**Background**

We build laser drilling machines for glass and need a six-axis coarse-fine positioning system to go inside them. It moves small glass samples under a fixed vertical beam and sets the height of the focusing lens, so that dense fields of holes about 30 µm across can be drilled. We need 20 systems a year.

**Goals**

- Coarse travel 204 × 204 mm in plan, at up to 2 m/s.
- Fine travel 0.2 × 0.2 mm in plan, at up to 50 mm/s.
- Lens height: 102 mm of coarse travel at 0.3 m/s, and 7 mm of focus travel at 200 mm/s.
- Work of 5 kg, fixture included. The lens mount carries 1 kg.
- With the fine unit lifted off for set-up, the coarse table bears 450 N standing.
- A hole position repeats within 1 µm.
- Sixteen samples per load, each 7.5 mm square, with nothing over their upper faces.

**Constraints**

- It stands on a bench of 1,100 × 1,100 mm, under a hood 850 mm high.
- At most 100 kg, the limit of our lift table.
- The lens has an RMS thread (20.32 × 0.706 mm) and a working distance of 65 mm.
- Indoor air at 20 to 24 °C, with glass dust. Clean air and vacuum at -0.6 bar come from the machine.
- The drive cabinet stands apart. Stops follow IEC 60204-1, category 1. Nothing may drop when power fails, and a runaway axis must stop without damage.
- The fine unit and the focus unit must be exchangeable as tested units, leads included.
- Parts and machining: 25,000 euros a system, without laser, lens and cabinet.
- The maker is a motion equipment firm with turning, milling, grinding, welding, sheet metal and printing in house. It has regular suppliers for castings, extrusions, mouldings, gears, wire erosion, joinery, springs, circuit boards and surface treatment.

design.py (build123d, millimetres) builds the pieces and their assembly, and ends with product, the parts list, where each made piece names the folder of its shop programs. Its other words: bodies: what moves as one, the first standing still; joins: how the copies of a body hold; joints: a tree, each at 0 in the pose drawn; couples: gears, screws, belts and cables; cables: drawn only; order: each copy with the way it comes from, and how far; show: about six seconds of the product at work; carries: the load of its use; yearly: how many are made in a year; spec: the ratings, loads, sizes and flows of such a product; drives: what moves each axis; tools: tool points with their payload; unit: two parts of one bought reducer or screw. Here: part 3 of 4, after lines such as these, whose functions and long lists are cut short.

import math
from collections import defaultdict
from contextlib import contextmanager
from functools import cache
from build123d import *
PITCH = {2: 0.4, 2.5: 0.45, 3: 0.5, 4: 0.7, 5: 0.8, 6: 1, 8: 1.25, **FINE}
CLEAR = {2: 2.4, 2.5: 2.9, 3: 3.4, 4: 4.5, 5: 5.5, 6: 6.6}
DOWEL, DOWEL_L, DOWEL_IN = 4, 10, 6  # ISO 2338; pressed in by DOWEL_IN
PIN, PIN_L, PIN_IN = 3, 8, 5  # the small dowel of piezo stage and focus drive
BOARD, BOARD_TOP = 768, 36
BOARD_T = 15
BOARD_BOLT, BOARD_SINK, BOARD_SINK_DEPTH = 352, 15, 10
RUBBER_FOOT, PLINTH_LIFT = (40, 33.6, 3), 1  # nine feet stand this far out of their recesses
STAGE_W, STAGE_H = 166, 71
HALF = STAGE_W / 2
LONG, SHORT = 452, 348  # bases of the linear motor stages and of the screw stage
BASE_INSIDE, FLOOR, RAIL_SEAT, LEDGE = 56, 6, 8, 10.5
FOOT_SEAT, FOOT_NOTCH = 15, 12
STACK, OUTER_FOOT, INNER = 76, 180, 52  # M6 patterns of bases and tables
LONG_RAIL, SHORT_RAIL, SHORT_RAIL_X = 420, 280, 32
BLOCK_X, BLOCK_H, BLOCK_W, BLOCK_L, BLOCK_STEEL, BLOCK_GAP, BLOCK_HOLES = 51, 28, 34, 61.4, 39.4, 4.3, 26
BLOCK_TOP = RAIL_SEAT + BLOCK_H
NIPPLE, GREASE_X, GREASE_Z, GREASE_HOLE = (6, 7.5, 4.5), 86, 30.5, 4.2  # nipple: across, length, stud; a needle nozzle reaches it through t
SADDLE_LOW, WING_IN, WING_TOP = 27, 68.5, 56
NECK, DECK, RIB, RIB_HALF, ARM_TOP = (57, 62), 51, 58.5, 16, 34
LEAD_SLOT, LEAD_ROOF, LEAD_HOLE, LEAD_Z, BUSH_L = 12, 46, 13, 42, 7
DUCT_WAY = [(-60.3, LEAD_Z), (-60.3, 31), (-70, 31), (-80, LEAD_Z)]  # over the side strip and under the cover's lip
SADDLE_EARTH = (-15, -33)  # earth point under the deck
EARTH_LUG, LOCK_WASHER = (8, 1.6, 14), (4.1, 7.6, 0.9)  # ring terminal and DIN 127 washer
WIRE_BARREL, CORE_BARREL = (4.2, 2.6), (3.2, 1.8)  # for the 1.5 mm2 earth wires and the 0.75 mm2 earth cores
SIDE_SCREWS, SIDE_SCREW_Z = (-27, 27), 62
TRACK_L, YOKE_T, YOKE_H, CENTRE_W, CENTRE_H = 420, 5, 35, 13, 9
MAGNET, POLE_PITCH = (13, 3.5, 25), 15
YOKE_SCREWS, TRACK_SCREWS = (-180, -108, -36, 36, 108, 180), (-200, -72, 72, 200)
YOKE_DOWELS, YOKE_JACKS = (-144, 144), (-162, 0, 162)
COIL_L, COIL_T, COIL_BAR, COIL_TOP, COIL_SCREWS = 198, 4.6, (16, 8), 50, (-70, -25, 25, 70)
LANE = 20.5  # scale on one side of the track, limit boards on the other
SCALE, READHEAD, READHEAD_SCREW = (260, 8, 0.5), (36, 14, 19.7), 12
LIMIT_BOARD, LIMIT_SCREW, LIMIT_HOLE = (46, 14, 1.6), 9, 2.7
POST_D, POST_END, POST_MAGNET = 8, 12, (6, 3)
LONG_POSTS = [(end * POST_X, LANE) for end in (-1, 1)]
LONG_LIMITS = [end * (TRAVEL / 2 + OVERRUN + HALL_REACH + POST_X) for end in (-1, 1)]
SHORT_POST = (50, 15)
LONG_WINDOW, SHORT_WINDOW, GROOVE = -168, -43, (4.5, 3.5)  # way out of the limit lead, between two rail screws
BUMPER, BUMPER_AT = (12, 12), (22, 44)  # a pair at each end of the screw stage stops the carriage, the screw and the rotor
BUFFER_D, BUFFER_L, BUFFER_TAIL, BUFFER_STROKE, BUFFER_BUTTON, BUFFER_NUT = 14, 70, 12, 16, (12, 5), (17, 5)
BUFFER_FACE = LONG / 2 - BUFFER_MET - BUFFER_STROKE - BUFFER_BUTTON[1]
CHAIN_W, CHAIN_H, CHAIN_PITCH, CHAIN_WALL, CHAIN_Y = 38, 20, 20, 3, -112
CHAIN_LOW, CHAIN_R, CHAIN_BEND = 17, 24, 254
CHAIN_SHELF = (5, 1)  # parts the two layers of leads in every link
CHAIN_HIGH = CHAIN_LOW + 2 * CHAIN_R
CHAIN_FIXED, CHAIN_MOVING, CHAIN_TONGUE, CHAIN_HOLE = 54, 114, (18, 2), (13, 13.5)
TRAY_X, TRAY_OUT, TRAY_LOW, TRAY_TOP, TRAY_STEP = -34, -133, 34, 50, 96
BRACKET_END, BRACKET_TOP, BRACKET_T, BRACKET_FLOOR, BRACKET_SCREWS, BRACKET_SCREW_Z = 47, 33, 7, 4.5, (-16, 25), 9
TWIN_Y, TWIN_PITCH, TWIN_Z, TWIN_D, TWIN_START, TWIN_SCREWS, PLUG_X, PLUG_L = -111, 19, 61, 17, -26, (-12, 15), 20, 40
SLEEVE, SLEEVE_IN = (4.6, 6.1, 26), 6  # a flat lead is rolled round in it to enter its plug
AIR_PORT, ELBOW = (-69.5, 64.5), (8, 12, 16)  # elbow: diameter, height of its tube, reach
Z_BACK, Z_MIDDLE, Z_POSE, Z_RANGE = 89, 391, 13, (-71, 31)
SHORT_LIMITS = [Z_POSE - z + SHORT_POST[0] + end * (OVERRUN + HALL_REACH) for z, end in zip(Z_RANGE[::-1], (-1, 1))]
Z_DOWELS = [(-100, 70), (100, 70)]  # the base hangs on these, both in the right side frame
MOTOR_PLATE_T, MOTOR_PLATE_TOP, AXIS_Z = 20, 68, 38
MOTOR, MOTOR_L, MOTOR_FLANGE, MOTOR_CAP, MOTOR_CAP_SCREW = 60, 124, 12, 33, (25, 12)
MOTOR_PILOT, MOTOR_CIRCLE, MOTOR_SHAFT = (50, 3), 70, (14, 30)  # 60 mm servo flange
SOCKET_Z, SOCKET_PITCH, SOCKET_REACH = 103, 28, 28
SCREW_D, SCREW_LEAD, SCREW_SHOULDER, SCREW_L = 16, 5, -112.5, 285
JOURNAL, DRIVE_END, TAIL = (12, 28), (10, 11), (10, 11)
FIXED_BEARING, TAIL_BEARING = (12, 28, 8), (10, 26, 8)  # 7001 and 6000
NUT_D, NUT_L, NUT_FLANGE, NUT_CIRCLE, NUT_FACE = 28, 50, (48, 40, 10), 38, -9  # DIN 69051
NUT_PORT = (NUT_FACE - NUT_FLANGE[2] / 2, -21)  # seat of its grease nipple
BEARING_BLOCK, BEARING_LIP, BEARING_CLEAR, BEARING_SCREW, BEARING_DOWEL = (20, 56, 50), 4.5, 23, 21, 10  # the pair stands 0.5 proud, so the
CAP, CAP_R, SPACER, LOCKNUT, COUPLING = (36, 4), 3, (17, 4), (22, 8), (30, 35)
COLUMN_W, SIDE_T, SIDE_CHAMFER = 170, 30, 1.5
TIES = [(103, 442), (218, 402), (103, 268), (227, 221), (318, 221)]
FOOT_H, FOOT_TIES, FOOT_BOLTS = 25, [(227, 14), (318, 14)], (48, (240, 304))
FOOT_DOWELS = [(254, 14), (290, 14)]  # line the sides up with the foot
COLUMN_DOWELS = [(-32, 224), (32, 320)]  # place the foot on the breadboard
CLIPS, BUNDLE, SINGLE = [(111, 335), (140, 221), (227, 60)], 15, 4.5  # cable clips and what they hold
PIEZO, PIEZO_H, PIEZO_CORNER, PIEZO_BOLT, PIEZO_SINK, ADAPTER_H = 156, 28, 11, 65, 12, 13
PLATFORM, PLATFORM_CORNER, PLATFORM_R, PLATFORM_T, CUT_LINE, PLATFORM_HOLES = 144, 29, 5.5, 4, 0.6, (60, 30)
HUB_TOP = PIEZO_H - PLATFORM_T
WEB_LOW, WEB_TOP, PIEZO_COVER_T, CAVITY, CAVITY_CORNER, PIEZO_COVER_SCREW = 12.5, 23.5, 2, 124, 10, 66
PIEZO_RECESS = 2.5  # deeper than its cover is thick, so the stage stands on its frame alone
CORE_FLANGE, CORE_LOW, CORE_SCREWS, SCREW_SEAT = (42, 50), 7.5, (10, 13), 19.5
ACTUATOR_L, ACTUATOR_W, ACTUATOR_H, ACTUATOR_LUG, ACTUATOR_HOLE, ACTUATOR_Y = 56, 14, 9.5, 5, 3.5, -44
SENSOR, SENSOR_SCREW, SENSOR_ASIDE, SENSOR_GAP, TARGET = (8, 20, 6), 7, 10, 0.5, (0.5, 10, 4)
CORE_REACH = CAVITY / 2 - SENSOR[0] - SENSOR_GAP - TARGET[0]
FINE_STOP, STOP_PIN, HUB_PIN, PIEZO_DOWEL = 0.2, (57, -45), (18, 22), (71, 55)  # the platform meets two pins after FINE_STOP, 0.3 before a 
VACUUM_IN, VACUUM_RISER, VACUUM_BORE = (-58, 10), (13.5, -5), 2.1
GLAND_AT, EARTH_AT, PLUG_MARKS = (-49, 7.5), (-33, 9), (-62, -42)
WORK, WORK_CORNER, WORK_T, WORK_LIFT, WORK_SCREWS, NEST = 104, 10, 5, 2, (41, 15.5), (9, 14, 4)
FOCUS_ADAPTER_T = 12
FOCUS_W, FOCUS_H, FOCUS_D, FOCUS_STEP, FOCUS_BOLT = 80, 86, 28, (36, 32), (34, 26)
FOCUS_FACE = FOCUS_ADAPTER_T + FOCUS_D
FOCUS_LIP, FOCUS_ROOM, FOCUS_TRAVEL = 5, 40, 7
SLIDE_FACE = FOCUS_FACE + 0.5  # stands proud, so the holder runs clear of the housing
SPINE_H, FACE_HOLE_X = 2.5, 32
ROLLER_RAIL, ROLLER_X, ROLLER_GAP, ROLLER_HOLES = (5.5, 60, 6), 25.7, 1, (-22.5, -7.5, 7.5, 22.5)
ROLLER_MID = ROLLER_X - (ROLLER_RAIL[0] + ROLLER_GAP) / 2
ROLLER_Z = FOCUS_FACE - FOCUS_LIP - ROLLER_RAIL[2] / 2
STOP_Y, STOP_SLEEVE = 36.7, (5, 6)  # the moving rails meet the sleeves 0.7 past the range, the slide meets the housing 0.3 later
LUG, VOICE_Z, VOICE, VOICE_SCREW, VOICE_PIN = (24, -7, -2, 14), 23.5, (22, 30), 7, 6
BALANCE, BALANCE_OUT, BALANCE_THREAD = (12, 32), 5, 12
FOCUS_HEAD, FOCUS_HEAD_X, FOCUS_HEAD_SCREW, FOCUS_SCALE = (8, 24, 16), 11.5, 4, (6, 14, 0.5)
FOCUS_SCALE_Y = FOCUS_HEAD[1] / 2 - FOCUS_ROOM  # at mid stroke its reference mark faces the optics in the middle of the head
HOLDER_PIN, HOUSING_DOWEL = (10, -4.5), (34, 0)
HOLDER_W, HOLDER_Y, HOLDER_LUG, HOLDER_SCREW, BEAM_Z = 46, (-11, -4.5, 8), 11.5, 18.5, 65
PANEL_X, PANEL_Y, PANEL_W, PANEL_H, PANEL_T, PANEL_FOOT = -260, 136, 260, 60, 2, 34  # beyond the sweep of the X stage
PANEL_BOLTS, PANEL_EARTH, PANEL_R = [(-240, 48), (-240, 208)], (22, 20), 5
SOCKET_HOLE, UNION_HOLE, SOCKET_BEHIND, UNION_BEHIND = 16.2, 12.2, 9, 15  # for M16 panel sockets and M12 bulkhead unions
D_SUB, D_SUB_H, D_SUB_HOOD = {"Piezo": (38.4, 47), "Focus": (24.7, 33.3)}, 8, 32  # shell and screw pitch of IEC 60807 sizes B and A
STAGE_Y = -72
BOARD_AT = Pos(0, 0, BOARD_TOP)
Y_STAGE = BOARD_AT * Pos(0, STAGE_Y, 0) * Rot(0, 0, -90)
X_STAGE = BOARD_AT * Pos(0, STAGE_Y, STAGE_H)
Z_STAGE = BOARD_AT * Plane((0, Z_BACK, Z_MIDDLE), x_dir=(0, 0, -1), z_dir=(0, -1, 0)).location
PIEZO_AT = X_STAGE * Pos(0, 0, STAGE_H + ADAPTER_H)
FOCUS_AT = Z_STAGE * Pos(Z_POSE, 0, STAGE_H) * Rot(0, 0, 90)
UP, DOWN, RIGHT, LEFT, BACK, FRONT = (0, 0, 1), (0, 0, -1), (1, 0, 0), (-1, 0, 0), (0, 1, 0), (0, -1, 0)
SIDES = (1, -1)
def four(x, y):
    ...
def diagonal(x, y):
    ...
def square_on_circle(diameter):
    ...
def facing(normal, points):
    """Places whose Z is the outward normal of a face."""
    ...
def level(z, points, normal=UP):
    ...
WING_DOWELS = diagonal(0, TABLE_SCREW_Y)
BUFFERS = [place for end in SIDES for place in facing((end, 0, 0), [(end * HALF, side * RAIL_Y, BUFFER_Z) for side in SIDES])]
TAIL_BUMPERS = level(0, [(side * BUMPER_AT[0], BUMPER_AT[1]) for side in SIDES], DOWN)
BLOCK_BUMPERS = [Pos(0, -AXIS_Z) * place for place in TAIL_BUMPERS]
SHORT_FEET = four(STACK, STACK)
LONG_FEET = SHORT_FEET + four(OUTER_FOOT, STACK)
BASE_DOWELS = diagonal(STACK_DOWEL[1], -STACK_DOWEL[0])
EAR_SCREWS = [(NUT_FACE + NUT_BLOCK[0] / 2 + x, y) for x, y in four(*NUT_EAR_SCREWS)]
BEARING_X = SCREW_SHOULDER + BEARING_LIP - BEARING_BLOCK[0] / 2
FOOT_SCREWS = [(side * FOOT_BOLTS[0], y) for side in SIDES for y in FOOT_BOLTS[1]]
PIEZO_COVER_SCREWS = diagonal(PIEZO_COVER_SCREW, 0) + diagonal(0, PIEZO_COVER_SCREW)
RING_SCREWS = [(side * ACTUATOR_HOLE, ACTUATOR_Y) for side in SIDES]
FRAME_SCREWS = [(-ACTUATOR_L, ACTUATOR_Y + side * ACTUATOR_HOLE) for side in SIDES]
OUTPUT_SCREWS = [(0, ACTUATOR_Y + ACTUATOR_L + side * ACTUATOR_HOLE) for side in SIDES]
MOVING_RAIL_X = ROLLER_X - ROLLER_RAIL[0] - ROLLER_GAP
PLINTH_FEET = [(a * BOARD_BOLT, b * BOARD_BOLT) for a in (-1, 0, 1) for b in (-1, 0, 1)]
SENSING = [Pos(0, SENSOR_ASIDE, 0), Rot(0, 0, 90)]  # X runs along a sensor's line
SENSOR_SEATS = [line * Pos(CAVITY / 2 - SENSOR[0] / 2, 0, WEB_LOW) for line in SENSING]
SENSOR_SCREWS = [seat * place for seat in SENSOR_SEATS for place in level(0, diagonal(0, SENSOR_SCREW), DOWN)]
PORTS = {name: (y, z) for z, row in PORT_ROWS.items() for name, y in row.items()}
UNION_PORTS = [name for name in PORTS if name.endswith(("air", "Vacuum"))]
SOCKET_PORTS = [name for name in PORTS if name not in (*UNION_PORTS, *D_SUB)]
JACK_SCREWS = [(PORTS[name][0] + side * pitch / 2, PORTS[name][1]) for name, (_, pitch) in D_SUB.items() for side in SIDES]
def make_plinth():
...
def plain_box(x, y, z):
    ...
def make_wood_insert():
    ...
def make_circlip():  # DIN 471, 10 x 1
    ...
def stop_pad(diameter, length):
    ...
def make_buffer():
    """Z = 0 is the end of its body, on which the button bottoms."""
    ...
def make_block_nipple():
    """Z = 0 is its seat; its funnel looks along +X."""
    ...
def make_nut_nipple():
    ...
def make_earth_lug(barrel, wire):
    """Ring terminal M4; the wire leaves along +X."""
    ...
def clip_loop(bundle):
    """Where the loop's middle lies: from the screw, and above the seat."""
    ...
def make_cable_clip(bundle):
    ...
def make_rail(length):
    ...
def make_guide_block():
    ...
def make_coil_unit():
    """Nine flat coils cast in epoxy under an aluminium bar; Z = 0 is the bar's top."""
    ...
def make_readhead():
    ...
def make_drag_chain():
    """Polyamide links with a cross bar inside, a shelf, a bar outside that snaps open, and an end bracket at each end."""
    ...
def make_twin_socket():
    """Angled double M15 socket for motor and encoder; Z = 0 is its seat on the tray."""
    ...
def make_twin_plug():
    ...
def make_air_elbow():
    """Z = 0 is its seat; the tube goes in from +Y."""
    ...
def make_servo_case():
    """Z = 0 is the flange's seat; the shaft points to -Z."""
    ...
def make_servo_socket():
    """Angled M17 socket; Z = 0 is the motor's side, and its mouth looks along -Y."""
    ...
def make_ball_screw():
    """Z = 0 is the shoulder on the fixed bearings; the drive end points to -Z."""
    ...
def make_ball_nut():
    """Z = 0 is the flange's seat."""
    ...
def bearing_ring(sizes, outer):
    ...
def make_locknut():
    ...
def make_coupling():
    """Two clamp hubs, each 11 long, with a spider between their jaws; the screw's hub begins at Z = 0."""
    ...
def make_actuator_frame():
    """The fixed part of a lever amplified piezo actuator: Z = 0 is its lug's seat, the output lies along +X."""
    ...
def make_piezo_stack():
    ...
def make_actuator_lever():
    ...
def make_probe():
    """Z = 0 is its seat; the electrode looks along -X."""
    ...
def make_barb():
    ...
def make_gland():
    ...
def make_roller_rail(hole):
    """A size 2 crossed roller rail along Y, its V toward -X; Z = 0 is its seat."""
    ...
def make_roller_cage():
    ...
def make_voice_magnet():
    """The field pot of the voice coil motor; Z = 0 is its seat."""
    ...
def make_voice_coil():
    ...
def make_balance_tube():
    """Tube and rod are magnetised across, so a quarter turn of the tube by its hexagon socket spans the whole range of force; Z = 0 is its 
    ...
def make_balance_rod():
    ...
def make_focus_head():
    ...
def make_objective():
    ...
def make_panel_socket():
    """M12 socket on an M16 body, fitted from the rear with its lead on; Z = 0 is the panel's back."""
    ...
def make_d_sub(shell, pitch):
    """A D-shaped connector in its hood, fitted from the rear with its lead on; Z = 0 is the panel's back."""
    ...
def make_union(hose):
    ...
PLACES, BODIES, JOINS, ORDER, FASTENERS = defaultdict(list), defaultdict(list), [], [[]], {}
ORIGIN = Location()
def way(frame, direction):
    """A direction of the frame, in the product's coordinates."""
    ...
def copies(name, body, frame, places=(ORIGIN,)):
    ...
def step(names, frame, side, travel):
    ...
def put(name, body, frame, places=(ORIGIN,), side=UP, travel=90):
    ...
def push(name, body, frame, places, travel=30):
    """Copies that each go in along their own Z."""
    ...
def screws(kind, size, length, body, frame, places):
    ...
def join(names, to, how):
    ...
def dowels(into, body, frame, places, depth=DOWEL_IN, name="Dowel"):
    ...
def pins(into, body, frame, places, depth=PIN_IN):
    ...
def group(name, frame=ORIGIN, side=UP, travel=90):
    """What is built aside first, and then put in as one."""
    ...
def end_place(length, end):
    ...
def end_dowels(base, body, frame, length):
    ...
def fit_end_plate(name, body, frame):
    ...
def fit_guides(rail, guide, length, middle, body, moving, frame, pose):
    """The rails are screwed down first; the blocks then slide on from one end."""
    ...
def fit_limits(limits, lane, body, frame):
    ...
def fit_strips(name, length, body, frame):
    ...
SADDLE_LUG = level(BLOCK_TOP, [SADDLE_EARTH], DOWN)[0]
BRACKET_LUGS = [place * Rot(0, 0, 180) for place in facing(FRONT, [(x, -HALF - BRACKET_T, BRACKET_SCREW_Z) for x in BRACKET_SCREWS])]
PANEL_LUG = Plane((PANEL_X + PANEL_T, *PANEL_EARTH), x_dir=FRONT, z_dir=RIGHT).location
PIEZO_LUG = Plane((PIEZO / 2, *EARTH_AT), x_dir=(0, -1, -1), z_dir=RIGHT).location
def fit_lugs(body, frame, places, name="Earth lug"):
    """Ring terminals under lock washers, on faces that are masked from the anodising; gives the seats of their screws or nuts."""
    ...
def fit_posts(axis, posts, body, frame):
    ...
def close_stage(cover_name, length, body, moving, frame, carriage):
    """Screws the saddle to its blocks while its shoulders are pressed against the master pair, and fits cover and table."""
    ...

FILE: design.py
def motor_stage(axis, frame, body, moving, feet):
    with group(f"{axis} base", frame):
        base = put("Motor stage base", body, frame)[0]
        end_dowels(base, body, frame, LONG)
        with group(f"{axis} magnet track", frame):
            centre = put("Centre yoke", body, frame, [Pos(0, 0, FLOOR)])[0]
            for side in SIDES:
                at = frame * Plane((0, side * CENTRE_W / 2, FLOOR), x_dir=(-side, 0, 0), z_dir=(0, side, 0)).location
                dowels(centre, body, at, level(0, [(x, CENTRE_H / 2) for x in YOKE_DOWELS]))
                with group(f"{axis} magnet row {'AB'[side < 0]}", at, UP, 30):
                    yoke = put("Side yoke", body, at)[0]
                    row = [Pos((k + 0.5) * POLE_PITCH - TRACK_L / 2, YOKE_H - MAGNET[2] / 2, -MAGNET[1]) for k in range(TRACK_L // POLE_PITCH)]  # north and south in turn, unlike poles across the gap
                    join(put("Motor magnet", body, at, row, DOWN, 15), yoke, "glue")
                screws("Flat screw", 3, 10, body, at, level(YOKE_T, [(x, CENTRE_H / 2) for x in YOKE_SCREWS]))
        screws("Flat screw", 4, 12, body, frame, level(0, [(x, 0) for x in TRACK_SCREWS], DOWN))
        join(put("Scale", body, frame, [Pos(0, -LANE, FLOOR)]), base, "glue")
        fit_limits(LONG_LIMITS, LANE, body, frame)
    screws("Screw", 6, 25, body, frame, level(FOOT_SEAT, feet))
    fit_guides("Long rail", "Guide block", LONG_RAIL, 0, body, moving, frame, 0)
    fit_strips("Long strip", LONG, body, frame)
    for end in SIDES:
        fit_end_plate("End plate", body, frame * end_place(LONG, end))
    with group(f"{axis} carriage", frame):
        carrier = put("Coil saddle", moving, frame)[0]
        join(put("Lead duct", moving, frame, side=DOWN, travel=30), carrier, "glue")
        push("Buffer", moving, frame, [place * Pos(0, 0, BUFFER_FACE - HALF) for place in BUFFERS], BUFFER_L)
        push("Buffer nut", moving, frame, [place * Rot(0, 0, 30) for place in BUFFERS], 45)
        put("Motor coil", moving, frame, [Pos(0, 0, COIL_TOP)], DOWN, 50)
        screws("Screw", 3, 10, moving, frame, level(RIB - 3.5, [(x, 0) for x in COIL_SCREWS]))
        put("Readhead", moving, frame, [Pos(0, -LANE, SADDLE_LOW)], DOWN, 30)
        screws("Screw", 3, 25, moving, frame, level(DECK - 4, [(side * READHEAD_SCREW, -LANE) for side in SIDES]))
        screws("Screw", 4, 10, moving, frame, fit_lugs(moving, frame, [SADDLE_LUG], "Core lug"))
        fit_posts(axis, LONG_POSTS, moving, frame)
        dowels(carrier, moving, frame, level(WING_TOP, WING_DOWELS))
    close_stage("Long cover", LONG, body, moving, frame, frame)
    put("Chain bracket", body, frame, side=FRONT)
    screws("Screw", 4, 16, body, frame, fit_lugs(body, frame, BRACKET_LUGS))
    put("Drag chain", body, frame)
    screws("Button screw", 3, 8, body, frame, level(CHAIN_LOW - CHAIN_H / 2 + CHAIN_TONGUE[1], chain_screws(CHAIN_FIXED)))
    push("Air elbow", moving, frame, AIR_INLET, 10)
    screws("Set screw", 4, 5, moving, frame, AIR_PLUG)
    with group(f"{axis} tray", frame, LEFT, 200):
        tray = put("Chain tray", moving, frame)[0]
        join(put("Cable bush", moving, frame, facing(FRONT, [(0, -HALF, LEAD_Z)]), BACK, 10), tray, "glue")
    screws("Button screw", 4, 10, moving, frame, facing(FRONT, [(x, -HALF - 3, SIDE_SCREW_Z) for x in SIDE_SCREWS]))
    screws("Button screw", 3, 8, moving, frame, level(CHAIN_HIGH - CHAIN_H / 2 + CHAIN_TONGUE[1], chain_screws(CHAIN_MOVING)))
    put("Twin socket", moving, frame, [Pos(0, TWIN_Y, TRAY_TOP)])
    screws("Screw", 3, 20, moving, frame, level(TWIN_Z + TWIN_D / 2 - 5.5, [(x, TWIN_Y) for x in TWIN_SCREWS]))
    mouths = facing(RIGHT, [(PLUG_X, TWIN_Y + side * TWIN_PITCH / 2, TWIN_Z) for side in SIDES])
    push("Twin plug", moving, frame, mouths, 12)
    push("Cable sleeve", moving, frame, [place * Pos(0, 0, PLUG_L - SLEEVE_IN) for place in mouths], 10)


def piezo_stage():
    at, frame = PIEZO_AT, "x carriage"
    adapter = put("Piezo adapter", frame, at, [Pos(0, 0, -ADAPTER_H)])[0]
    screws("Screw", 6, 16, frame, at, level(-7, four(INNER, INNER)))
    dowels(adapter, frame, at, level(0, diagonal(*PIEZO_DOWEL)))
    with group("piezo stage", at, UP, 50):
        flexure = put("Flexure body", frame, at)[0]
        core = put("Platform core", "fine y", at, side=DOWN, travel=40)[0]
        join([core], flexure, "glue")
        push("Vacuum barb", "fine y", at, BARB_AT, 10)
        join(put("Sensor target", "fine y", at, [line * Pos(CORE_REACH + TARGET[0] / 2, 0, CORE_LOW) for line in SENSING], DOWN, 20), core, "glue")
        put("Capacitive sensor", frame, at, SENSOR_SEATS, DOWN, 20)  # against the frame's wall; the gaps lie open to a feeler gauge until the cover goes on
        screws("Screw", 2.5, 12, frame, at, [place * Pos(0, 0, SENSOR[2]) for place in SENSOR_SCREWS])
        for place, fixed, moving in ((Pos(0, ACTUATOR_Y, WEB_LOW) * Rot(0, 0, 90), "fine x", "fine y"), (Pos(-ACTUATOR_L, ACTUATOR_Y, WEB_LOW), frame, "fine x")):
            step(copies("Actuator frame", fixed, at, [place]) + copies("Piezo stack", fixed, at, [place]) + copies("Actuator lever", moving, at, [place]), at, DOWN, 25)
        # The actuators' screws are tightened with both stacks held at 50 V, so mid stroke lies in the middle between the stops.
        screws("Screw", 3, 10, frame, at, level(WEB_LOW - ACTUATOR_LUG, FRAME_SCREWS, DOWN))
        screws("Screw", 3, 16, "fine x", at, level(SCREW_SEAT, RING_SCREWS))
        screws("Screw", 3, 16, "fine y", at, level(SCREW_SEAT, OUTPUT_SCREWS))
        dowels(flexure, frame, at, level(WEB_TOP, diagonal(*STOP_PIN)), DOWEL_IN + 1)
        with group("platform", at, UP, 20):
            platform = put("Platform", "fine y", at, [Pos(0, 0, HUB_TOP)])[0]
            pins(platform, "fine y", at, level(HUB_TOP, diagonal(*HUB_PIN), DOWN), PLATFORM_T - 0.2)
        screws("Flat screw", 3, 10, "fine y", at, level(PIEZO_H, four(*CORE_SCREWS)))
        push("Cable gland", frame, at, facing(RIGHT, [(PIEZO / 2, *GLAND_AT)]), 15)
        lid = at * Pos(0, 0, PIEZO_RECESS - PIEZO_COVER_T)
        put("Piezo cover", frame, lid, side=DOWN, travel=25)
        screws("Flat screw", 2.5, 6, frame, lid, level(0, PIEZO_COVER_SCREWS, DOWN))
    screws("Screw", 6, 30, frame, at, level(PIEZO_H - 6.5, four(PIEZO_BOLT, PIEZO_BOLT)))
    screws("Screw", 4, 10, frame, at, fit_lugs(frame, at, [PIEZO_LUG]))
    put("Work plate", "fine y", at, [Pos(0, 0, PIEZO_H)], travel=20)
    screws("Screw", 3, 8, "fine y", at, level(PIEZO_H + WORK_LIFT + WORK_T - 3, four(*WORK_SCREWS)))


CLIP_PLACES = [Plane((-COLUMN_W / 2, *at), x_dir=toward, z_dir=LEFT).location for at, toward in zip(CLIPS, (FRONT, UP, BACK))]
TABLE_CLIP = Plane((SIDE_SCREWS[0], -HALF, SIDE_SCREW_Z), x_dir=DOWN, z_dir=FRONT).location  # holds the focus lead along the travel


def fit_clips(name, body, frame, places):
    push(name, body, frame, places, 15)
    screws("Button screw", 4, 10, body, frame, [place * Pos(0, 0, 2) for place in places])


def column():
    dowels("Breadboard-1", "frame", BOARD_AT, level(0, COLUMN_DOWELS))
    with group("column foot"):
        foot = put("Column foot", "frame", BOARD_AT)[0]
        for side in SIDES:
            dowels(foot, "frame", BOARD_AT, facing((side, 0, 0), [(side * (COLUMN_W / 2 - SIDE_T), y, z) for y, z in FOOT_DOWELS]))
    screws("Screw", 6, 25, "frame", BOARD_AT, level(FOOT_SEAT, FOOT_SCREWS))
    for side, name in ((-1, "Column side left"), (1, "Column side right")):
        put(name, "frame", BOARD_AT, side=(side, 0, 0), travel=20)
        if side < 0:
            push("Tie rod", "frame", BOARD_AT, facing(RIGHT, [(-TIE_L / 2, y, z) for y, z in TIES]), 20)
        screws("Screw", 6, 35, "frame", BOARD_AT, facing((side, 0, 0), [(side * (COLUMN_W / 2 - 7), y, z) for y, z in TIES + FOOT_TIES]))
    fit_clips("Bundle clip", "frame", BOARD_AT, CLIP_PLACES)
    dowels("Column side right-1", "frame", Z_STAGE, level(0, Z_DOWELS))


def on_axis(x, end=1):
    """A place on the ball screw's axis: Z along it toward end, Y up from the base."""
    return Plane((x, 0, AXIS_Z), x_dir=(0, end, 0), z_dir=(end, 0, 0)).location


def screw_stage():
    frame, body, moving, rotor = Z_STAGE, "frame", "z carriage", "z screw"
    carriage, tail = frame * Pos(Z_POSE, 0, 0), SCREW_SHOULDER + SCREW_L
    housing, outside = on_axis(SCREW_SHOULDER + BEARING_LIP, -1), SCREW_SHOULDER - 2 * FIXED_BEARING[2]
    with group("Z base", frame):
        base = put("Screw stage base", body, frame)[0]
        end_dowels(base, body, frame, SHORT)
        dowels(base, body, frame, level(FLOOR, [(BEARING_X, side * BEARING_DOWEL) for side in SIDES]))
        fit_limits(SHORT_LIMITS, SHORT_POST[1], body, frame)
        fit_guides("Short rail", "Z guide block", SHORT_RAIL, SHORT_RAIL_X, body, moving, frame, Z_POSE)
        with group("ball screw", frame):
            screw = step(copies("Ball screw", rotor, frame, [on_axis(SCREW_SHOULDER)]) + copies("Ball nut", moving, carriage, [on_axis(NUT_FACE)]), frame, UP, 0)[0]
            push("Nut nipple", moving, carriage, facing(FRONT, [(*NUT_PORT, GREASE_Z)]), 15)
            put("Nut block", moving, carriage, [on_axis(NUT_FACE)], RIGHT, 220)
            screws("Screw", 5, 20, moving, carriage * on_axis(NUT_FACE), level(-NUT_FLANGE[2], square_on_circle(NUT_CIRCLE), DOWN))
            put("Bearing block", body, frame, [housing], LEFT, 70)
            for k in range(2):
                place = [on_axis(SCREW_SHOULDER - k * FIXED_BEARING[2], -1)]
                step(copies("Fixed bearing inner", rotor, frame, place) + copies("Fixed bearing outer", body, frame, place), frame, LEFT, 70)
            put("Bearing cap", body, frame, [on_axis(outside, -1)], LEFT, 50)
            screws("Screw", 3, 10, body, frame * on_axis(outside, -1), level(CAP[1], square_on_circle(NUT_CIRCLE)))
            put("Bearing spacer", rotor, frame, [on_axis(outside, -1)], LEFT, 50)
            put("Locknut", rotor, frame, [on_axis(outside - SPACER[1], -1)], LEFT, 40)
            coupling = put("Coupling", rotor, frame, [on_axis(SCREW_SHOULDER - JOURNAL[1] - 0.5, -1)], LEFT, 25)
            join(coupling, screw, "clamp")
            step(copies("Tail bearing inner", rotor, frame, [on_axis(tail)]) + copies("Tail bearing outer", body, frame, [on_axis(tail)]), frame, RIGHT, 20)
            join(put("Circlip", rotor, frame, [on_axis(tail + TAIL_BEARING[2])], RIGHT, 10), screw, "clamp")
            push("Bumper", body, frame * housing, BLOCK_BUMPERS, 10)
        screws("Flat screw", 5, 16, body, frame, level(0, [(BEARING_X, side * BEARING_SCREW) for side in SIDES], DOWN))
        fit_end_plate("Tail plate", body, frame * end_place(SHORT, 1))
        fit_end_plate("Motor plate", body, frame * end_place(SHORT, -1))
        fit_strips("Short strip", SHORT, body, frame)
        push("Bumper", body, frame * end_place(SHORT, 1), TAIL_BUMPERS, 10)
    screws("Screw", 6, 30, body, frame, level(FOOT_SEAT, SHORT_FEET))
    with group("Z carriage", frame):
        carrier = put("Nut saddle", moving, carriage)[0]
        fit_posts("Z", [SHORT_POST], moving, carriage)
        dowels(carrier, moving, carriage, level(WING_TOP, WING_DOWELS))
    screws("Screw", 5, 20, moving, carriage, level(DECK - 5, EAR_SCREWS))
    motor = frame * MOTOR_AT
    sockets = [Plane((MOTOR / 2, side * SOCKET_PITCH / 2, SOCKET_Z), x_dir=BACK, z_dir=RIGHT).location for side in SIDES]
    shaft = copies("Servo rotor", rotor, motor, [Pos(0, 0, -MOTOR_SHAFT[1])])
    step(copies("Servo motor", body, motor) + shaft + copies("Servo socket", body, motor, sockets), motor, UP, 50)
    join(coupling, shaft[0], "clamp")
    screws("Screw", 4, 20, body, motor, level(MOTOR_FLANGE, square_on_circle(MOTOR_CIRCLE)))
    close_stage("Short cover", SHORT, body, moving, frame, carriage)
    fit_clips("Lead clip", moving, carriage, [TABLE_CLIP])
    screws("Set screw", 5, 4, moving, carriage, AIR_INLET)


MOTOR_AT = on_axis(-SHORT / 2 - MOTOR_PLATE_T, -1)
OBJECTIVE_AT = FOCUS_AT * Pos(0, 0, BEAM_Z) * Rot(-90, 0, 0)

def focus_drive():
    at, body, moving = FOCUS_AT, "z carriage", "focus slide"
    seat = FOCUS_FACE - FOCUS_LIP
    with group("focus drive", at, UP, 60):
        housing = put("Focus housing", body, at)[0]
        with group("focus slide", at, DOWN, 40):
            slide = put("Focus slide", moving, at)[0]
            for side, turn in zip(SIDES, (0, 180)):
                guide = at * Rot(0, 0, turn)
                rails = copies("Moving roller rail", moving, guide, [Pos(MOVING_RAIL_X, 0, seat) * Rot(0, 0, 180)]) + copies("Fixed roller rail", body, guide, [Pos(ROLLER_X, 0, seat)])
                step(rails + copies("Roller cage", body, guide, [Pos(ROLLER_MID, 0, ROLLER_Z)]), at, DOWN, 30)
                screws("Screw", 2, 10, moving, at, level(seat - ROLLER_RAIL[2], [(side * MOVING_RAIL_X, y) for y in ROLLER_HOLES], DOWN))
            join(put("Focus scale", moving, at, [Pos(FOCUS_HEAD_X, FOCUS_SCALE_Y, seat - SPINE_H - FOCUS_SCALE[2])], DOWN, 30), slide, "glue")
            pins(slide, moving, at, COIL_PINS)
            step(copies("Voice coil", moving, at, facing(BACK, [(0, LUG[2], VOICE_Z)])) + copies("Voice coil magnet", body, at, facing(BACK, [(0, FOCUS_ROOM, VOICE_Z)])), at, BACK, 20)
            screws("Button screw", 3, 10, moving, at, facing(FRONT, [(side * VOICE_SCREW, LUG[1], VOICE_Z) for side in SIDES]))
            put("Balance rod", moving, at, facing(BACK, [(0, LUG[1], VOICE_Z)]), FRONT, 20)
        screws("Screw", 2.5, 8, body, at, level(FOCUS_FACE - 2.5, [(side * ROLLER_X, y) for side in SIDES for y in ROLLER_HOLES]))
        for end in SIDES:
            stops = [facing((side, 0, 0), [(side * FOCUS_STEP[0], end * STOP_Y, ROLLER_Z)])[0] for side in SIDES]
            sleeves = copies("Stop sleeve", body, at, [place * Pos(0, 0, -20) for place in stops])
            aside = {name: way(at, (0, -end * FOCUS_TRAVEL / 2, 0)) for name in BODIES[moving]}  # they go in through the window, with the slide at its other end
            ORDER[-1].append({"put": sleeves, "path": [way(at, (0, -2 * end, 0)), way(at, (0, 0, 20))], "aside": aside})
            for sleeve, pin in zip(sleeves, screws("Screw", 3, 20, body, at, stops)):
                join([sleeve], pin, "glue")
        screws("Set screw", 3, 10, body, at, facing(RIGHT, [(ROLLER_X + ROLLER_RAIL[0] / 2 + 10, y, ROLLER_Z) for y in ROLLER_HOLES]))
        put("Focus readhead", body, at, facing(BACK, [(FOCUS_HEAD_X, -FOCUS_ROOM, VOICE_Z)]), DOWN, 30)
        screws("Flat screw", 3, 8, body, at, HEAD_SCREWS)
        pins(housing, body, at, facing(BACK, [(0, FOCUS_H / 2, VOICE_Z)]), PIN_L)
        screws("Black screw", 4, 8, body, at, POT_SCREWS)
        put("Balance tube", body, at, facing(BACK, [(0, -FOCUS_H / 2 - BALANCE_OUT, VOICE_Z)]), FRONT, 40)
        push("Balance nut", body, at, BALANCE_AT, 10)  # locks the tube once it is turned so that the slide floats with its optics on
        dowels(housing, body, at, level(FOCUS_ADAPTER_T, diagonal(*HOUSING_DOWEL), DOWN))
        put("Focus adapter", body, at, side=DOWN, travel=20)
        screws("Screw", 4, 16, body, at, level(5, four(*FOCUS_BOLT), DOWN))
    screws("Screw", 6, 16, body, at, level(FOCUS_ADAPTER_T - 6, four(INNER, INNER)))
    pins(slide, moving, at, level(SLIDE_FACE, HOLDER_PINS))
    holder = put("Objective holder", moving, OBJECTIVE_AT, side=FRONT, travel=20)[0]
    screws("Screw", 3, 10, moving, at, level(SLIDE_FACE + 5.5, diagonal(HOLDER_SCREW, 0)))
    join(put("Objective ring", moving, OBJECTIVE_AT, [Pos(0, 0, HOLDER_Y[1])], travel=25), holder, "glue")  # retaining compound, so an objective screws in and out with one hand
    put("Objective", moving, OBJECTIVE_AT, [Pos(0, 0, HOLDER_Y[0])], DOWN, 15)


CONNECTORS = {  # no plug fits the socket of another supply or another motor
    "Y motor socket": ["Y motor"],
    "X motor socket": ["X motor"],
    "Motor socket": ["Z motor"],
    "Piezo connector": ["Piezo"],
    "Focus connector": ["Focus"],
    "Signal socket": [name for name in PORTS if name.endswith(("encoder", "limits"))],
}


def on_panel(behind, ports):
    return [Plane((PANEL_X + behind, *PORTS[name]), x_dir=FRONT, z_dir=LEFT).location for name in ports]


def connector_panel():
    with group("connector panel"):
        put("Connector panel", "frame", BOARD_AT)
        for name, ports in CONNECTORS.items():
            put(name, "frame", BOARD_AT, on_panel(PANEL_T, ports), RIGHT, 40)
        push("Socket nut", "frame", BOARD_AT, on_panel(0, SOCKET_PORTS), 20)
        push("Jack screw", "frame", BOARD_AT, facing(LEFT, [(PANEL_X, y, z) for y, z in JACK_SCREWS]), 15)
        push("Air union", "frame", BOARD_AT, on_panel(0, ["X air", "Y air"]), 25)
        push("Vacuum union", "frame", BOARD_AT, on_panel(0, ["Vacuum"]), 25)
        push("Union nut", "frame", BOARD_AT, facing(RIGHT, [(PANEL_X + PANEL_T, *PORTS[name]) for name in UNION_PORTS]), 20)
        screws("Screw", 4, 10, "frame", BOARD_AT, facing(LEFT, [(PANEL_X, *PANEL_EARTH)]))
        push("Earth nut", "frame", BOARD_AT, fit_lugs("frame", BOARD_AT, [PANEL_LUG]), 15)
    screws("Screw", 6, 16, "frame", BOARD_AT, level(PANEL_T, PANEL_BOLTS))


put("Plinth", "frame", ORIGIN)
join(put("Rubber foot", "frame", ORIGIN, level(RUBBER_FOOT[2], PLINTH_FEET), DOWN, 10), "Plinth-1", "glue")
push("Wood insert", "frame", ORIGIN, level(BOARD_TOP - BOARD_T, four(BOARD_BOLT, BOARD_BOLT)), 35)
put("Breadboard", "frame", BOARD_AT)
screws("Black screw", 6, 16, "frame", BOARD_AT, level(-BOARD_SINK_DEPTH, four(BOARD_BOLT, BOARD_BOLT)))
dowels("Breadboard-1", "frame", Y_STAGE, level(0, BASE_DOWELS))
motor_stage("Y", Y_STAGE, "frame", "y carriage", LONG_FEET)
column()
connector_panel()
motor_stage("X", X_STAGE, "y carriage", "x carriage", SHORT_FEET)
piezo_stage()
screw_stage()
focus_drive()

# ---------------------------------------------------------------- cables and hoses outside the chains

BEND_RATIO = 3.05  # bend radius over diameter, where a lead lies still
# The chains carry flat, screened ePTFE cables, drawn at their thickness: motor 2.4 x 8, encoder 2 x 6, piezo 2 x 8.
# They and the round leads are rated to flex at 7.5 x that size; the tightest in a chain rolls at 8.8 x, a motor cable at 9.2 x, the focus lead's loop at 8 x.
GAUGE = {"motor": 2.4, "encoder": 2, "Piezo": 2, "limits": 2.5, "earth": 2.5, "air": 4, "Vacuum": 3, "Focus": 4, "Z motor": 6, "Z encoder": 5}
INSIDE, OUTSIDE = -1, 1  # of the shelf; a lane is a place across the chain and a side of the shelf
OWN_LANES = {"motor": (-120.5, INSIDE), "encoder": (-107, INSIDE), "air": (-99.5, INSIDE)}  # to a chain's own carriage
Y_LANES = {
    **{f"Y {kind}": lane for kind, lane in OWN_LANES.items()}, "X limits": (-126.4, INSIDE),
    "X motor": (-100.5, OUTSIDE), "Piezo": (-109, OUTSIDE), "X encoder": (-116.5, OUTSIDE), "Vacuum": (-121.5, OUTSIDE), "X air": (-125.6, OUTSIDE),
}
X_LANES = {**{f"X {kind}": lane for kind, lane in OWN_LANES.items()}, "Piezo": (-113, OUTSIDE), "Vacuum": (-104, OUTSIDE)}
Y_EARTH_LANE, X_EARTH_LANE = (-113.5, INSIDE), (-122, OUTSIDE)
TURNS = {"X motor": 102, "Piezo": 99, "X encoder": 96, "Vacuum": 92.5, "X air": 88, "earth": 82}  # where each turns off from the lower chain to the upper
EARTH_COLOUR = "green and yellow plastic"
CABLES = []


def lead(diameter, *runs, finish="black rubber"):
    """A cable along corners, each run given as (body, frame, corners); a fourth number is that corner's radius."""
    corners = [(body, (frame * Pos(c[:3])).position, c[3] if c[3:] else BEND_RATIO * diameter) for body, frame, row in runs for c in row]
    ways = [(b[1] - a[1]).normalized() for a, b in zip(corners, corners[1:])]
    through = [(*corners[0][:2], ways[0])]
    for (body, at, radius), before, after in zip(corners[1:], ways, ways[1:]):
        reach = radius * math.tan(math.radians(before.get_angle(after)) / 2)
        for place, heading in ((at - before * reach, before), (at + after * reach, after)):
            if (place - through[-1][1]).length > 0.5:
                through.append((body, place, heading))
    through.append((*corners[-1][:2], ways[-1]))
    CABLES.append({"d": diameter, "finish": finish, "through": [[body, [round(v, 2) for v in at], [round(v, 4) for v in heading]] for body, at, heading in through]})


def from_panel(name):
    behind = UNION_BEHIND if name in UNION_PORTS else PANEL_T + (D_SUB_HOOD if name in D_SUB else SOCKET_BEHIND)
    return [(PANEL_X + run, *PORTS[name]) for run in (behind, 45)]


def layer(lane, kind):
    """How far a lead's middle lies outside the chain's."""
    return lane[1] * (CHAIN_SHELF[1] / 2 + 0.2 + GAUGE[kind] / 2)


def lower_run(lane, kind):
    return lane[0], CHAIN_LOW - layer(lane, kind)


def upper_run(lane, kind):
    return lane[0], CHAIN_HIGH + layer(lane, kind)


def in_chain(fixed, moving, frame, lane, kind):
    radius, low, high = CHAIN_R + layer(lane, kind), lower_run(lane, kind), upper_run(lane, kind)
    return [(fixed, frame, [(CHAIN_FIXED, *low), (CHAIN_BEND + radius, *low, radius)]), (moving, frame, [(CHAIN_BEND + radius, *high, radius), (CHAIN_MOVING + 10, *high)])]


def to_carriage(kind, lane):
    """From the chain's moving end to the plug, elbow, gland or barb."""
    across, height = upper_run(lane, kind)
    piezo = STAGE_H + ADAPTER_H
    if kind == "air":
        return [(HALF + ELBOW[1], across, height), (HALF + ELBOW[1], AIR_PORT[0] - ELBOW[2] - 0.1, AIR_PORT[1]), (HALF + ELBOW[1], AIR_PORT[0] - 5, AIR_PORT[1])]
    if kind == "Piezo":
        gland = (GLAND_AT[0], piezo + GLAND_AT[1])
        return [(102, across, height), (103, across + 4, gland[1]), (105, *gland), (PIEZO / 2 - 8, *gland)]
    if kind == "Vacuum":
        hole = (VACUUM_IN[0], piezo + VACUUM_IN[1])
        return [(96, across, height), (90, across + 12, hole[1]), (90, *hole), (42, *hole)]
    plug = (TWIN_Y + (-1 if kind == "motor" else 1) * TWIN_PITCH / 2, TWIN_Z)
    return [(102, across, height), (84, *plug), (PLUG_X + PLUG_L - SLEEVE_IN, *plug)]


def in_lug(reach, barrel=WIRE_BARREL):
    """A point on the axis of a ring terminal's barrel."""
    return reach, 0, barrel[0] / 2


def to_limits(window, limits, lane):
    """In through the groove under a base and up to the first limit board."""
    low, top = GROOVE[1] / 2, FLOOR + LIMIT_BOARD[2] + 1.6
    return [(window, lane, low), (window + 13, lane, low), (window + 25, lane, top), (limits[0] - LIMIT_BOARD[0] / 2 + 2, lane, top)]


def stage_leads(frame, body, moving, limits, lane, motor=True):
    top = FLOOR + LIMIT_BOARD[2] + 1.3
    first, second, floor = limits[0] + LIMIT_BOARD[0] / 2, limits[1] - LIMIT_BOARD[0] / 2, (lane + 6, FLOOR + 1.3)  # taped to the floor, beside the magnet's path
    lead(2.5, (body, frame, [(first - 2, lane, top), (first + 5, lane, top), (first + 20, *floor), (second - 20, *floor), (second - 5, lane, top), (second + 2, lane, top)]))
    if motor:
        def way_out(x, aside):
            return [(x, y, z) for y, z in DUCT_WAY + [(TWIN_Y + aside, LEAD_Z), (TWIN_Y + aside, TRAY_TOP)]]

        phases, head, earth = (-4.2, -2.4, -0.6), 2.2, 4.9  # side by side in the duct: the coil's three wires, a flat lead of 1.2 x 3.5, and the motor cable's earth core
        for x in phases:
            lead(1.7, (moving, frame, [(x, -COIL_BAR[0] / 2, LEAD_ROOF - 2), (x, -40, LEAD_Z), *way_out(x, -TWIN_PITCH / 2)]))
        lead(1.2, (moving, frame, [(head, -LANE, SADDLE_LOW), (head, -LANE, LEAD_Z), *way_out(head, TWIN_PITCH / 2)]))
        rising = [(earth, SADDLE_EARTH[1], BLOCK_TOP - CORE_BARREL[0] / 2), (earth, -43, LEAD_Z)]
        lead(1.7, (moving, frame * SADDLE_LUG, [in_lug(10, CORE_BARREL)]), (moving, frame, rising + way_out(earth, 0)), finish=EARTH_COLOUR)


for name, lane in Y_LANES.items():
    kind = name.split()[-1]
    (across, low), high = lower_run(lane, kind), upper_run(lane, kind)
    runs = [("frame", BOARD_AT, from_panel(name) + [(x, PORTS[name][0], low) for x in (-160, across)]), *in_chain("frame", "y carriage", Y_STAGE, lane, kind)]
    if name.startswith("Y"):
        runs += [("y carriage", Y_STAGE, to_carriage(kind, lane))]
    elif kind == "limits":
        runs += [("y carriage", Y_STAGE, [(98, *high), (98, -145, high[1]), (96, LONG_WINDOW, STAGE_H + GROOVE[1] / 2)]), ("y carriage", X_STAGE, to_limits(LONG_WINDOW, LONG_LIMITS, LANE))]
    else:
        across, low = lower_run(X_LANES[name], kind)
        runs += [("y carriage", Y_STAGE, [(TURNS[name], *high), (-across, TRAY_X - 8, STAGE_H + low)]), *in_chain("y carriage", "x carriage", X_STAGE, X_LANES[name], kind)]
        runs += [("x carriage", X_STAGE, to_carriage(kind, X_LANES[name]))]
    if kind == "Vacuum":
        runs += [("fine y", PIEZO_AT, [(x, VACUUM_RISER[1], VACUUM_IN[1]) for x in (42, CORE_FLANGE[0] / 2 + 3)])]
    lead(GAUGE[kind], *runs, finish="#2f7fe0 plastic" if kind == "air" else "black rubber")

lead(GAUGE["limits"], ("frame", BOARD_AT, from_panel("Y limits") + [(-195, PORTS["Y limits"][0] - 15, GROOVE[1] / 2), (-140, STAGE_Y - LONG_WINDOW, GROOVE[1] / 2)]), ("frame", Y_STAGE, to_limits(LONG_WINDOW, LONG_LIMITS, LANE)))
stage_leads(Y_STAGE, "frame", "y carriage", LONG_LIMITS, LANE)
stage_leads(X_STAGE, "y carriage", "x carriage", LONG_LIMITS, LANE)
stage_leads(Z_STAGE, "frame", "z carriage", SHORT_LIMITS, SHORT_POST[1], motor=False)


def up_column(name, out, aside):
    """From the panel through the three clips on the left side frame; out and aside give the lead's place in the bundle."""
    reach, rise = clip_loop(BUNDLE)
    x, front, shelf, leg = -COLUMN_W / 2 - rise - out, CLIPS[0][0] - reach + aside, CLIPS[1][1] + reach + aside, CLIPS[2][0] + reach + aside
    return from_panel(name) + [(-135, leg, 20 + out), (x, leg, 20 + out), (x, leg, shelf), (x, front, shelf), (x, front, CLIPS[0][1] + 8)]


LOOP_TOP, LOOP_OUT, LOOP_R = 490, 25, 8 * GAUGE["Focus"]  # the focus lead's slack loop; it leans out from the column
rising = up_column("Focus", 3.5, -3.5)
side_x, column_y, loop_foot = rising[-1]
clip_x, clip_z = -HALF - clip_loop(SINGLE)[1], SIDE_SCREW_Z - clip_loop(SINGLE)[0]
split = (-22, FOCUS_LEAD_Y, FOCUS_ADAPTER_T + 3)
lead(
    GAUGE["Focus"],
    ("frame", BOARD_AT, rising + [(side_x, column_y, loop_foot + 5, LOOP_R), (side_x - LOOP_OUT, column_y, LOOP_TOP, LOOP_R)]),
    ("z carriage", BOARD_AT, [(clip_x, Z_BACK - clip_z, LOOP_TOP, LOOP_R)]),
    ("z carriage", FOCUS_AT, [(clip_x, FOCUS_LEAD_Y, clip_z - STAGE_H), (clip_x, FOCUS_LEAD_Y, 10), (-FOCUS_W / 2 - 6, *split[1:]), split]),
)
z_exit = (Z_BACK - GROOVE[1] / 2, Z_MIDDLE - SHORT_WINDOW)
lead(GAUGE["limits"], ("frame", BOARD_AT, up_column("Z limits", -3.5, -4) + [(-94, *z_exit)]), ("frame", Z_STAGE, to_limits(SHORT_WINDOW, SHORT_LIMITS, SHORT_POST[1])))
for name, side, place in (("Z motor", 1, (3.3, 2.5)), ("Z encoder", -1, (-3.3, 2.5))):
    rising = up_column(name, *place)
    socket = (MOTOR / 2 + SOCKET_REACH, side * SOCKET_PITCH / 2)
    top = Z_MIDDLE + SHORT / 2 + MOTOR_PLATE_T
    lead(GAUGE[name], ("frame", BOARD_AT, rising + [(*rising[-1][:2], top + 5)]), ("frame", Z_STAGE * MOTOR_AT, [(*socket, 38), (*socket, SOCKET_Z - 34)]))

# Earth: from the panel's stud to the Y base, through the lower chain to the X base, and through the upper chain to the piezo stage
stud, y_in = (BOARD_AT * PANEL_LUG, [in_lug(10), in_lug(26)]), (Y_STAGE * BRACKET_LUGS[0], [in_lug(30), in_lug(10)])
lead(GAUGE["earth"], ("frame", *stud), ("frame", BOARD_AT, [(-190, -15, BRACKET_SCREW_Z)]), ("frame", *y_in), finish=EARTH_COLOUR)
for fixed, moving, frame, lane, onward in (
    ("frame", "y carriage", Y_STAGE, Y_EARTH_LANE, (X_STAGE * BRACKET_LUGS[0], [in_lug(40), in_lug(10)])),
    ("y carriage", "x carriage", X_STAGE, X_EARTH_LANE, (PIEZO_AT * PIEZO_LUG, [in_lug(20), in_lug(10)])),
):
    under = [(BRACKET_SCREWS[1] - 23, lane[0], BRACKET_SCREW_Z), (BRACKET_SCREWS[1], *lower_run(lane, "earth"))]
    runs = [(fixed, frame * BRACKET_LUGS[1], [in_lug(10), in_lug(23)]), (fixed, frame, under), *in_chain(fixed, moving, frame, lane, "earth")]
    lead(GAUGE["earth"], *runs, (moving, frame, [(TURNS["earth"], *upper_run(lane, "earth"))]), (moving, *onward), finish=EARTH_COLOUR)

lead(1.5, ("z carriage", FOCUS_AT, [split, (-10, *split[1:]), (0, -19, split[2]), (FOCUS_HEAD_X - FOCUS_HEAD[0] / 2, -19, 17)]))
for side, colour in zip(SIDES, ("red", "black")):
    z = VOICE_Z + side
    lead(1, ("z carriage", FOCUS_AT, [split, (-17, *split[1:]), (-25, 0, z - 7), (-22, 12, z - 3)]), ("focus slide", FOCUS_AT, [(-16, 1, z), (-10, 1, z)]), finish=f"{colour} plastic")
inlet = [(x, *GLAND_AT) for x in (PIEZO / 2 - 8, CAVITY / 2)]
for route in (
    [(50, -49), (20, -55), (-22, -55), (-30, ACTUATOR_Y - ACTUATOR_W / 2)],  # fine x stack
    [(36, -49), (28, -29), (ACTUATOR_W / 2, -29)],  # fine y stack
):
    lead(1.5, ("x carriage", PIEZO_AT, inlet + [(x, y, GLAND_AT[1]) for x, y in route]))
tip, edge = CORE_REACH + TARGET[0] / 2, CORE_LOW + 1
for route, body, end in (  # a coaxial lead to each probe and each target
    ([(57, *GLAND_AT)], "x carriage", (57, SENSOR_ASIDE - SENSOR[1] / 2, edge)),
    ([(tip, *GLAND_AT)], "fine y", (tip, SENSOR_ASIDE - TARGET[1] / 2, edge)),
    ([(50, *GLAND_AT), (50, -20, 5), (50, 50, 5), (25, 58, edge)], "x carriage", (SENSOR[1] / 2, 58, edge)),
    ([(47, *GLAND_AT), (47, -20, 5), (47, 45, 5), (22, tip - 1, edge)], "fine y", (TARGET[1] / 2, tip, edge)),
):
    lead(1.1, ("x carriage", PIEZO_AT, inlet + route), (body, PIEZO_AT, [end]))

# ---------------------------------------------------------------- the assembly


def each(name, piece):
    return [place * piece for place in PLACES[name]]


def fasteners(name):
    kind, size, length = FASTENERS[name]
    maker = {"Button screw": make_button_screw, "Flat screw": make_flat_screw, "Set screw": make_set_screw}.get(kind, make_cap_screw)
    return each(name, maker(size, length))


if __name__ == "__main__":
    assembly = Compound(children=[
        *each("Plinth", make_plinth()),  # Plinth
        *each("Breadboard", make_breadboard()),  # Breadboard
        *each("Column side right", make_column_side_right()),  # Column side right
        *each("Column side left", make_column_side_left()),  # Column side left
        *each("Tie rod", make_tie_rod()),  # Tie rod
        *each("Column foot", make_column_foot()),  # Column foot
        *each("Connector panel", make_connector_panel()),  # Connector panel
        *each("Motor stage base", make_motor_stage_base()),  # Motor stage base
        *each("Screw stage base", make_screw_stage_base()),  # Screw stage base
        *each("End plate", make_end_plate()),  # End plate
        *each("Tail plate", make_tail_plate()),  # Tail plate
        *each("Motor plate", make_motor_plate()),  # Motor plate
        *each("Long cover", make_long_cover()),  # Long cover
        *each("Short cover", make_short_cover()),  # Short cover
        *each("Long strip", make_long_strip()),  # Long strip
        *each("Short strip", make_short_strip()),  # Short strip
        *each("Side yoke", make_side_yoke()),  # Side yoke
        *each("Centre yoke", make_centre_yoke()),  # Centre yoke
        *each("Limit board", make_limit_board()),  # Limit board
        *each("Coil saddle", make_coil_saddle()),  # Coil saddle
        *each("Lead duct", make_lead_duct()),  # Lead duct
        *each("Nut saddle", make_nut_saddle()),  # Nut saddle
        *each("Table", make_table()),  # Table
        *each("Magnet post", make_magnet_post()),  # Magnet post
        *each("Chain tray", make_chain_tray()),  # Chain tray
        *each("Chain bracket", make_chain_bracket()),  # Chain bracket
        *each("Nut block", make_nut_block()),  # Nut block
        *each("Bearing block", make_bearing_block()),  # Bearing block
        *each("Bearing cap", make_bearing_cap()),  # Bearing cap
        *each("Bearing spacer", make_bearing_spacer()),  # Bearing spacer
        *each("Piezo adapter", make_piezo_adapter()),  # Piezo adapter
        *each("Flexure body", make_flexure_body()),  # Flexure body
        *each("Platform core", make_platform_core()),  # Platform core
        *each("Platform", make_platform()),  # Platform
        *each("Piezo cover", make_piezo_cover()),  # Piezo cover
        *each("Work plate", make_work_plate()),  # Work plate
        *each("Focus adapter", make_focus_adapter()),  # Focus adapter
        *each("Focus housing", make_focus_housing()),  # Focus housing
        *each("Focus slide", make_focus_slide()),  # Focus slide
        *each("Objective holder", make_objective_holder()),  # Objective holder
        *each("Objective ring", make_objective_ring()),  # Objective ring
        *each("Long rail", make_rail(LONG_RAIL)),  # Long rail
        *each("Short rail", make_rail(SHORT_RAIL)),  # Short rail
        *each("Guide block", make_guide_block()),  # Guide block
        *each("Z guide block", make_guide_block()),  # Z guide block
        *each("Block nipple", make_block_nipple()),  # Block nipple
        *each("Motor magnet", plain_box(MAGNET[0], MAGNET[2], MAGNET[1])),  # Motor magnet
        *each("Motor coil", make_coil_unit()),  # Motor coil
        *each("Scale", plain_box(*SCALE)),  # Scale
        *each("Readhead", make_readhead()),  # Readhead
        *each("Limit magnet", tube(0, *POST_MAGNET)),  # Limit magnet
        *each("Buffer", make_buffer()),  # Buffer
        *each("Buffer nut", hex_nut(BUFFER_D, *BUFFER_NUT)),  # Buffer nut
        *each("Bumper", stop_pad(*BUMPER)),  # Bumper
        *each("Drag chain", make_drag_chain()),  # Drag chain
        *each("Twin socket", make_twin_socket()),  # Twin socket
        *each("Twin plug", make_twin_plug()),  # Twin plug
        *each("Cable sleeve", tube(*SLEEVE)),  # Cable sleeve
        *each("Air elbow", make_air_elbow()),  # Air elbow
        *each("Servo motor", make_servo_case()),  # Servo motor
        *each("Servo rotor", tube(0, MOTOR_SHAFT[0], MOTOR_SHAFT[1] + MOTOR_L - 15)),  # Servo rotor
        *each("Servo socket", make_servo_socket()),  # Servo socket
        *each("Coupling", make_coupling()),  # Coupling
        *each("Ball screw", make_ball_screw()),  # Ball screw
        *each("Ball nut", make_ball_nut()),  # Ball nut
        *each("Nut nipple", make_nut_nipple()),  # Nut nipple
        *each("Fixed bearing inner", bearing_ring(FIXED_BEARING, False)),  # Fixed bearing inner
        *each("Fixed bearing outer", bearing_ring(FIXED_BEARING, True)),  # Fixed bearing outer
        *each("Tail bearing inner", bearing_ring(TAIL_BEARING, False)),  # Tail bearing inner
        *each("Tail bearing outer", bearing_ring(TAIL_BEARING, True)),  # Tail bearing outer
        *each("Locknut", make_locknut()),  # Locknut
        *each("Circlip", make_circlip()),  # Circlip
        *each("Actuator frame", make_actuator_frame()),  # Actuator frame
        *each("Piezo stack", make_piezo_stack()),  # Piezo stack
        *each("Actuator lever", make_actuator_lever()),  # Actuator lever
        *each("Capacitive sensor", make_probe()),  # Capacitive sensor
        *each("Sensor target", plain_box(*TARGET)),  # Sensor target
        *each("Vacuum barb", make_barb()),  # Vacuum barb
        *each("Cable gland", make_gland()),  # Cable gland
        *each("Fixed roller rail", make_roller_rail(2.5)),  # Fixed roller rail
        *each("Moving roller rail", make_roller_rail(CLEAR[2])),  # Moving roller rail
        *each("Roller cage", make_roller_cage()),  # Roller cage
        *each("Voice coil magnet", make_voice_magnet()),  # Voice coil magnet
        *each("Voice coil", make_voice_coil()),  # Voice coil
        *each("Balance tube", make_balance_tube()),  # Balance tube
        *each("Balance rod", make_balance_rod()),  # Balance rod
        *each("Balance nut", hex_nut(BALANCE[0], 15, 2.5)),  # Balance nut
        *each("Focus readhead", make_focus_head()),  # Focus readhead
        *each("Focus scale", plain_box(*FOCUS_SCALE)),  # Focus scale
        *each("Stop sleeve", tube(3.04, *STOP_SLEEVE)),  # Stop sleeve
        *each("Objective", make_objective()),  # Objective
        *each("Motor socket", make_panel_socket()),  # Motor socket
        *each("X motor socket", make_panel_socket()),  # X motor socket
        *each("Y motor socket", make_panel_socket()),  # Y motor socket
        *each("Signal socket", make_panel_socket()),  # Signal socket
        *each("Socket nut", hex_nut(16, 19, 2.8)),  # Socket nut
        *each("Piezo connector", make_d_sub(*D_SUB["Piezo"])),  # Piezo connector
        *each("Focus connector", make_d_sub(*D_SUB["Focus"])),  # Focus connector
        *each("Jack screw", make_jack_screw()),  # Jack screw
        *each("Air union", make_union(GAUGE["air"])),  # Air union
        *each("Vacuum union", make_union(GAUGE["Vacuum"])),  # Vacuum union
        *each("Union nut", hex_nut(12, 15, 2.5)),  # Union nut
        *each("Earth lug", make_earth_lug(*WIRE_BARREL)),  # Earth lug
        *each("Core lug", make_earth_lug(*CORE_BARREL)),  # Core lug
        *each("Lock washer", tube(*LOCK_WASHER)),  # Lock washer
        *each("Earth nut", hex_nut(4, 7, 3.2)),  # Earth nut
        *each("Bundle clip", make_cable_clip(BUNDLE)),  # Bundle clip
        *each("Lead clip", make_cable_clip(SINGLE)),  # Lead clip
        *each("Cable bush", tube(LEAD_HOLE - 1, LEAD_HOLE - 0.06, BUSH_L)),  # Cable bush
        *each("Wood insert", make_wood_insert()),  # Wood insert
        *each("Rubber foot", make_rubber_foot()),  # Rubber foot
        *each("Dowel", make_dowel(DOWEL, DOWEL_L)),  # Dowel
        *each("Small dowel", make_dowel(PIN, PIN_L)),  # Small dowel
        *fasteners("Black screw M4x8"),  # Black screw M4x8
        *fasteners("Black screw M6x16"),  # Black screw M6x16
        *fasteners("Button screw M3x6"),  # Button screw M3x6
        *fasteners("Button screw M3x8"),  # Button screw M3x8
        *fasteners("Button screw M3x10"),  # Button screw M3x10
        *fasteners("Button screw M4x10"),  # Button screw M4x10
        *fasteners("Flat screw M2.5x6"),  # Flat screw M2.5x6
        *fasteners("Flat screw M3x8"),  # Flat screw M3x8
        *fasteners("Flat screw M3x10"),  # Flat screw M3x10
        *fasteners("Flat screw M4x12"),  # Flat screw M4x12
        *fasteners("Flat screw M5x16"),  # Flat screw M5x16
        *fasteners("Screw M2x10"),  # Screw M2x10
        *fasteners("Screw M2.5x6"),  # Screw M2.5x6
        *fasteners("Screw M2.5x8"),  # Screw M2.5x8
        *fasteners("Screw M2.5x12"),  # Screw M2.5x12
        *fasteners("Screw M3x8"),  # Screw M3x8
        *fasteners("Screw M3x10"),  # Screw M3x10
        *fasteners("Screw M3x16"),  # Screw M3x16
        *fasteners("Screw M3x20"),  # Screw M3x20
        *fasteners("Screw M3x25"),  # Screw M3x25
        *fasteners("Screw M4x10"),  # Screw M4x10
        *fasteners("Screw M4x14"),  # Screw M4x14
        *fasteners("Screw M4x16"),  # Screw M4x16
        *fasteners("Screw M4x20"),  # Screw M4x20
        *fasteners("Screw M5x20"),  # Screw M5x20
        *fasteners("Screw M6x16"),  # Screw M6x16
        *fasteners("Screw M6x25"),  # Screw M6x25
        *fasteners("Screw M6x30"),  # Screw M6x30
        *fasteners("Screw M6x35"),  # Screw M6x35
        *fasteners("Set screw M3x10"),  # Set screw M3x10
        *fasteners("Set screw M4x5"),  # Set screw M4x5
        *fasteners("Set screw M5x4"),  # Set screw M5x4
    ])

# ---------------------------------------------------------------- the product

BLACK, BRIGHT = "#232426 anodised", "aluminium"
STANDARD = {"Screw": "ISO4762", "Black screw": "ISO4762", "Button screw": "ISO7380", "Flat screw": "ISO10642", "Set screw": "ISO4026"}


def made(finish=BLACK, material="aluminium 6061-T6", **more):
    return {"material": material, "finish": finish, **more}


def bought(name, material, finish, grams, *threads):
    return {"bought": name, "material": material, "finish": finish, "grams": grams, **({"threads": [t for row in threads for t in row]} if threads else {})}

def thread(size, points, start, end, male=False, pitch=None):
    """Threads along Z of a bought piece."""
    return [{"male": male, "d": size, "pitch": pitch or PITCH[size], "from": [x, y, start], "to": [x, y, end]} for x, y in points]


def grease_port(start, end, y, z):
    return [{"male": False, "d": 4, "pitch": PITCH[4], "from": [start, y, z], "to": [end, y, z]}]


CENTRE = [(0, 0)]
BLOCK_THREADS = thread(4, four(BLOCK_HOLES / 2, BLOCK_HOLES / 2), BLOCK_H, BLOCK_H - 5) + grease_port(BLOCK_L / 2, BLOCK_L / 2 - 6, 0, GREASE_Z - RAIL_SEAT)
NIPPLE_THREAD, SOCKET_THREAD = thread(4, CENTRE, 0, -NIPPLE[2], True), thread(16, CENTRE, 0, 10, True, 1.5)
LONG_GUIDE, SHORT_GUIDE = (f"profile rail and carriage 15, standard, {length} long, 11.4 kN" for length in (LONG_RAIL, SHORT_RAIL))
SERVO = "synchronous servo motor 60 mm, 200 W, 0.64 N m, 1.9 N m peak, with multiturn encoder and 24 V spring brake"
BALL_SCREW = f"ball screw and nut 16 x 5, ground, preloaded, thread {SCREW_L} long, 13.5 kN"
ANGULAR = "angular contact ball bearing 7001, 12 x 28 x 8, for back-to-back pairs"
ACTUATOR = "lever amplified piezo actuator, 270 um free, 255 N blocked, with a preloaded 7 x 7 x 36 stack, -20 to 120 V"  # 0.94 N/um; 240 um against the stiffer flexure's 0.12 N/um
ROLLERS = "crossed roller linear guide, size 2, 60 long, with anti-creep cage"
VOICE_COIL = "voice coil linear motor 22 mm, 6 N, 18 N peak, 8 mm stroke, 48 V"
BALANCER = "magnetic constant force spring M12 x 0.5, set from 2 to 13 N by turning its tube"
TWIN = "angled twin M15 connector with its two plugs and their bend relief sleeves, motor 630 V 14 A and encoder 12 pins"
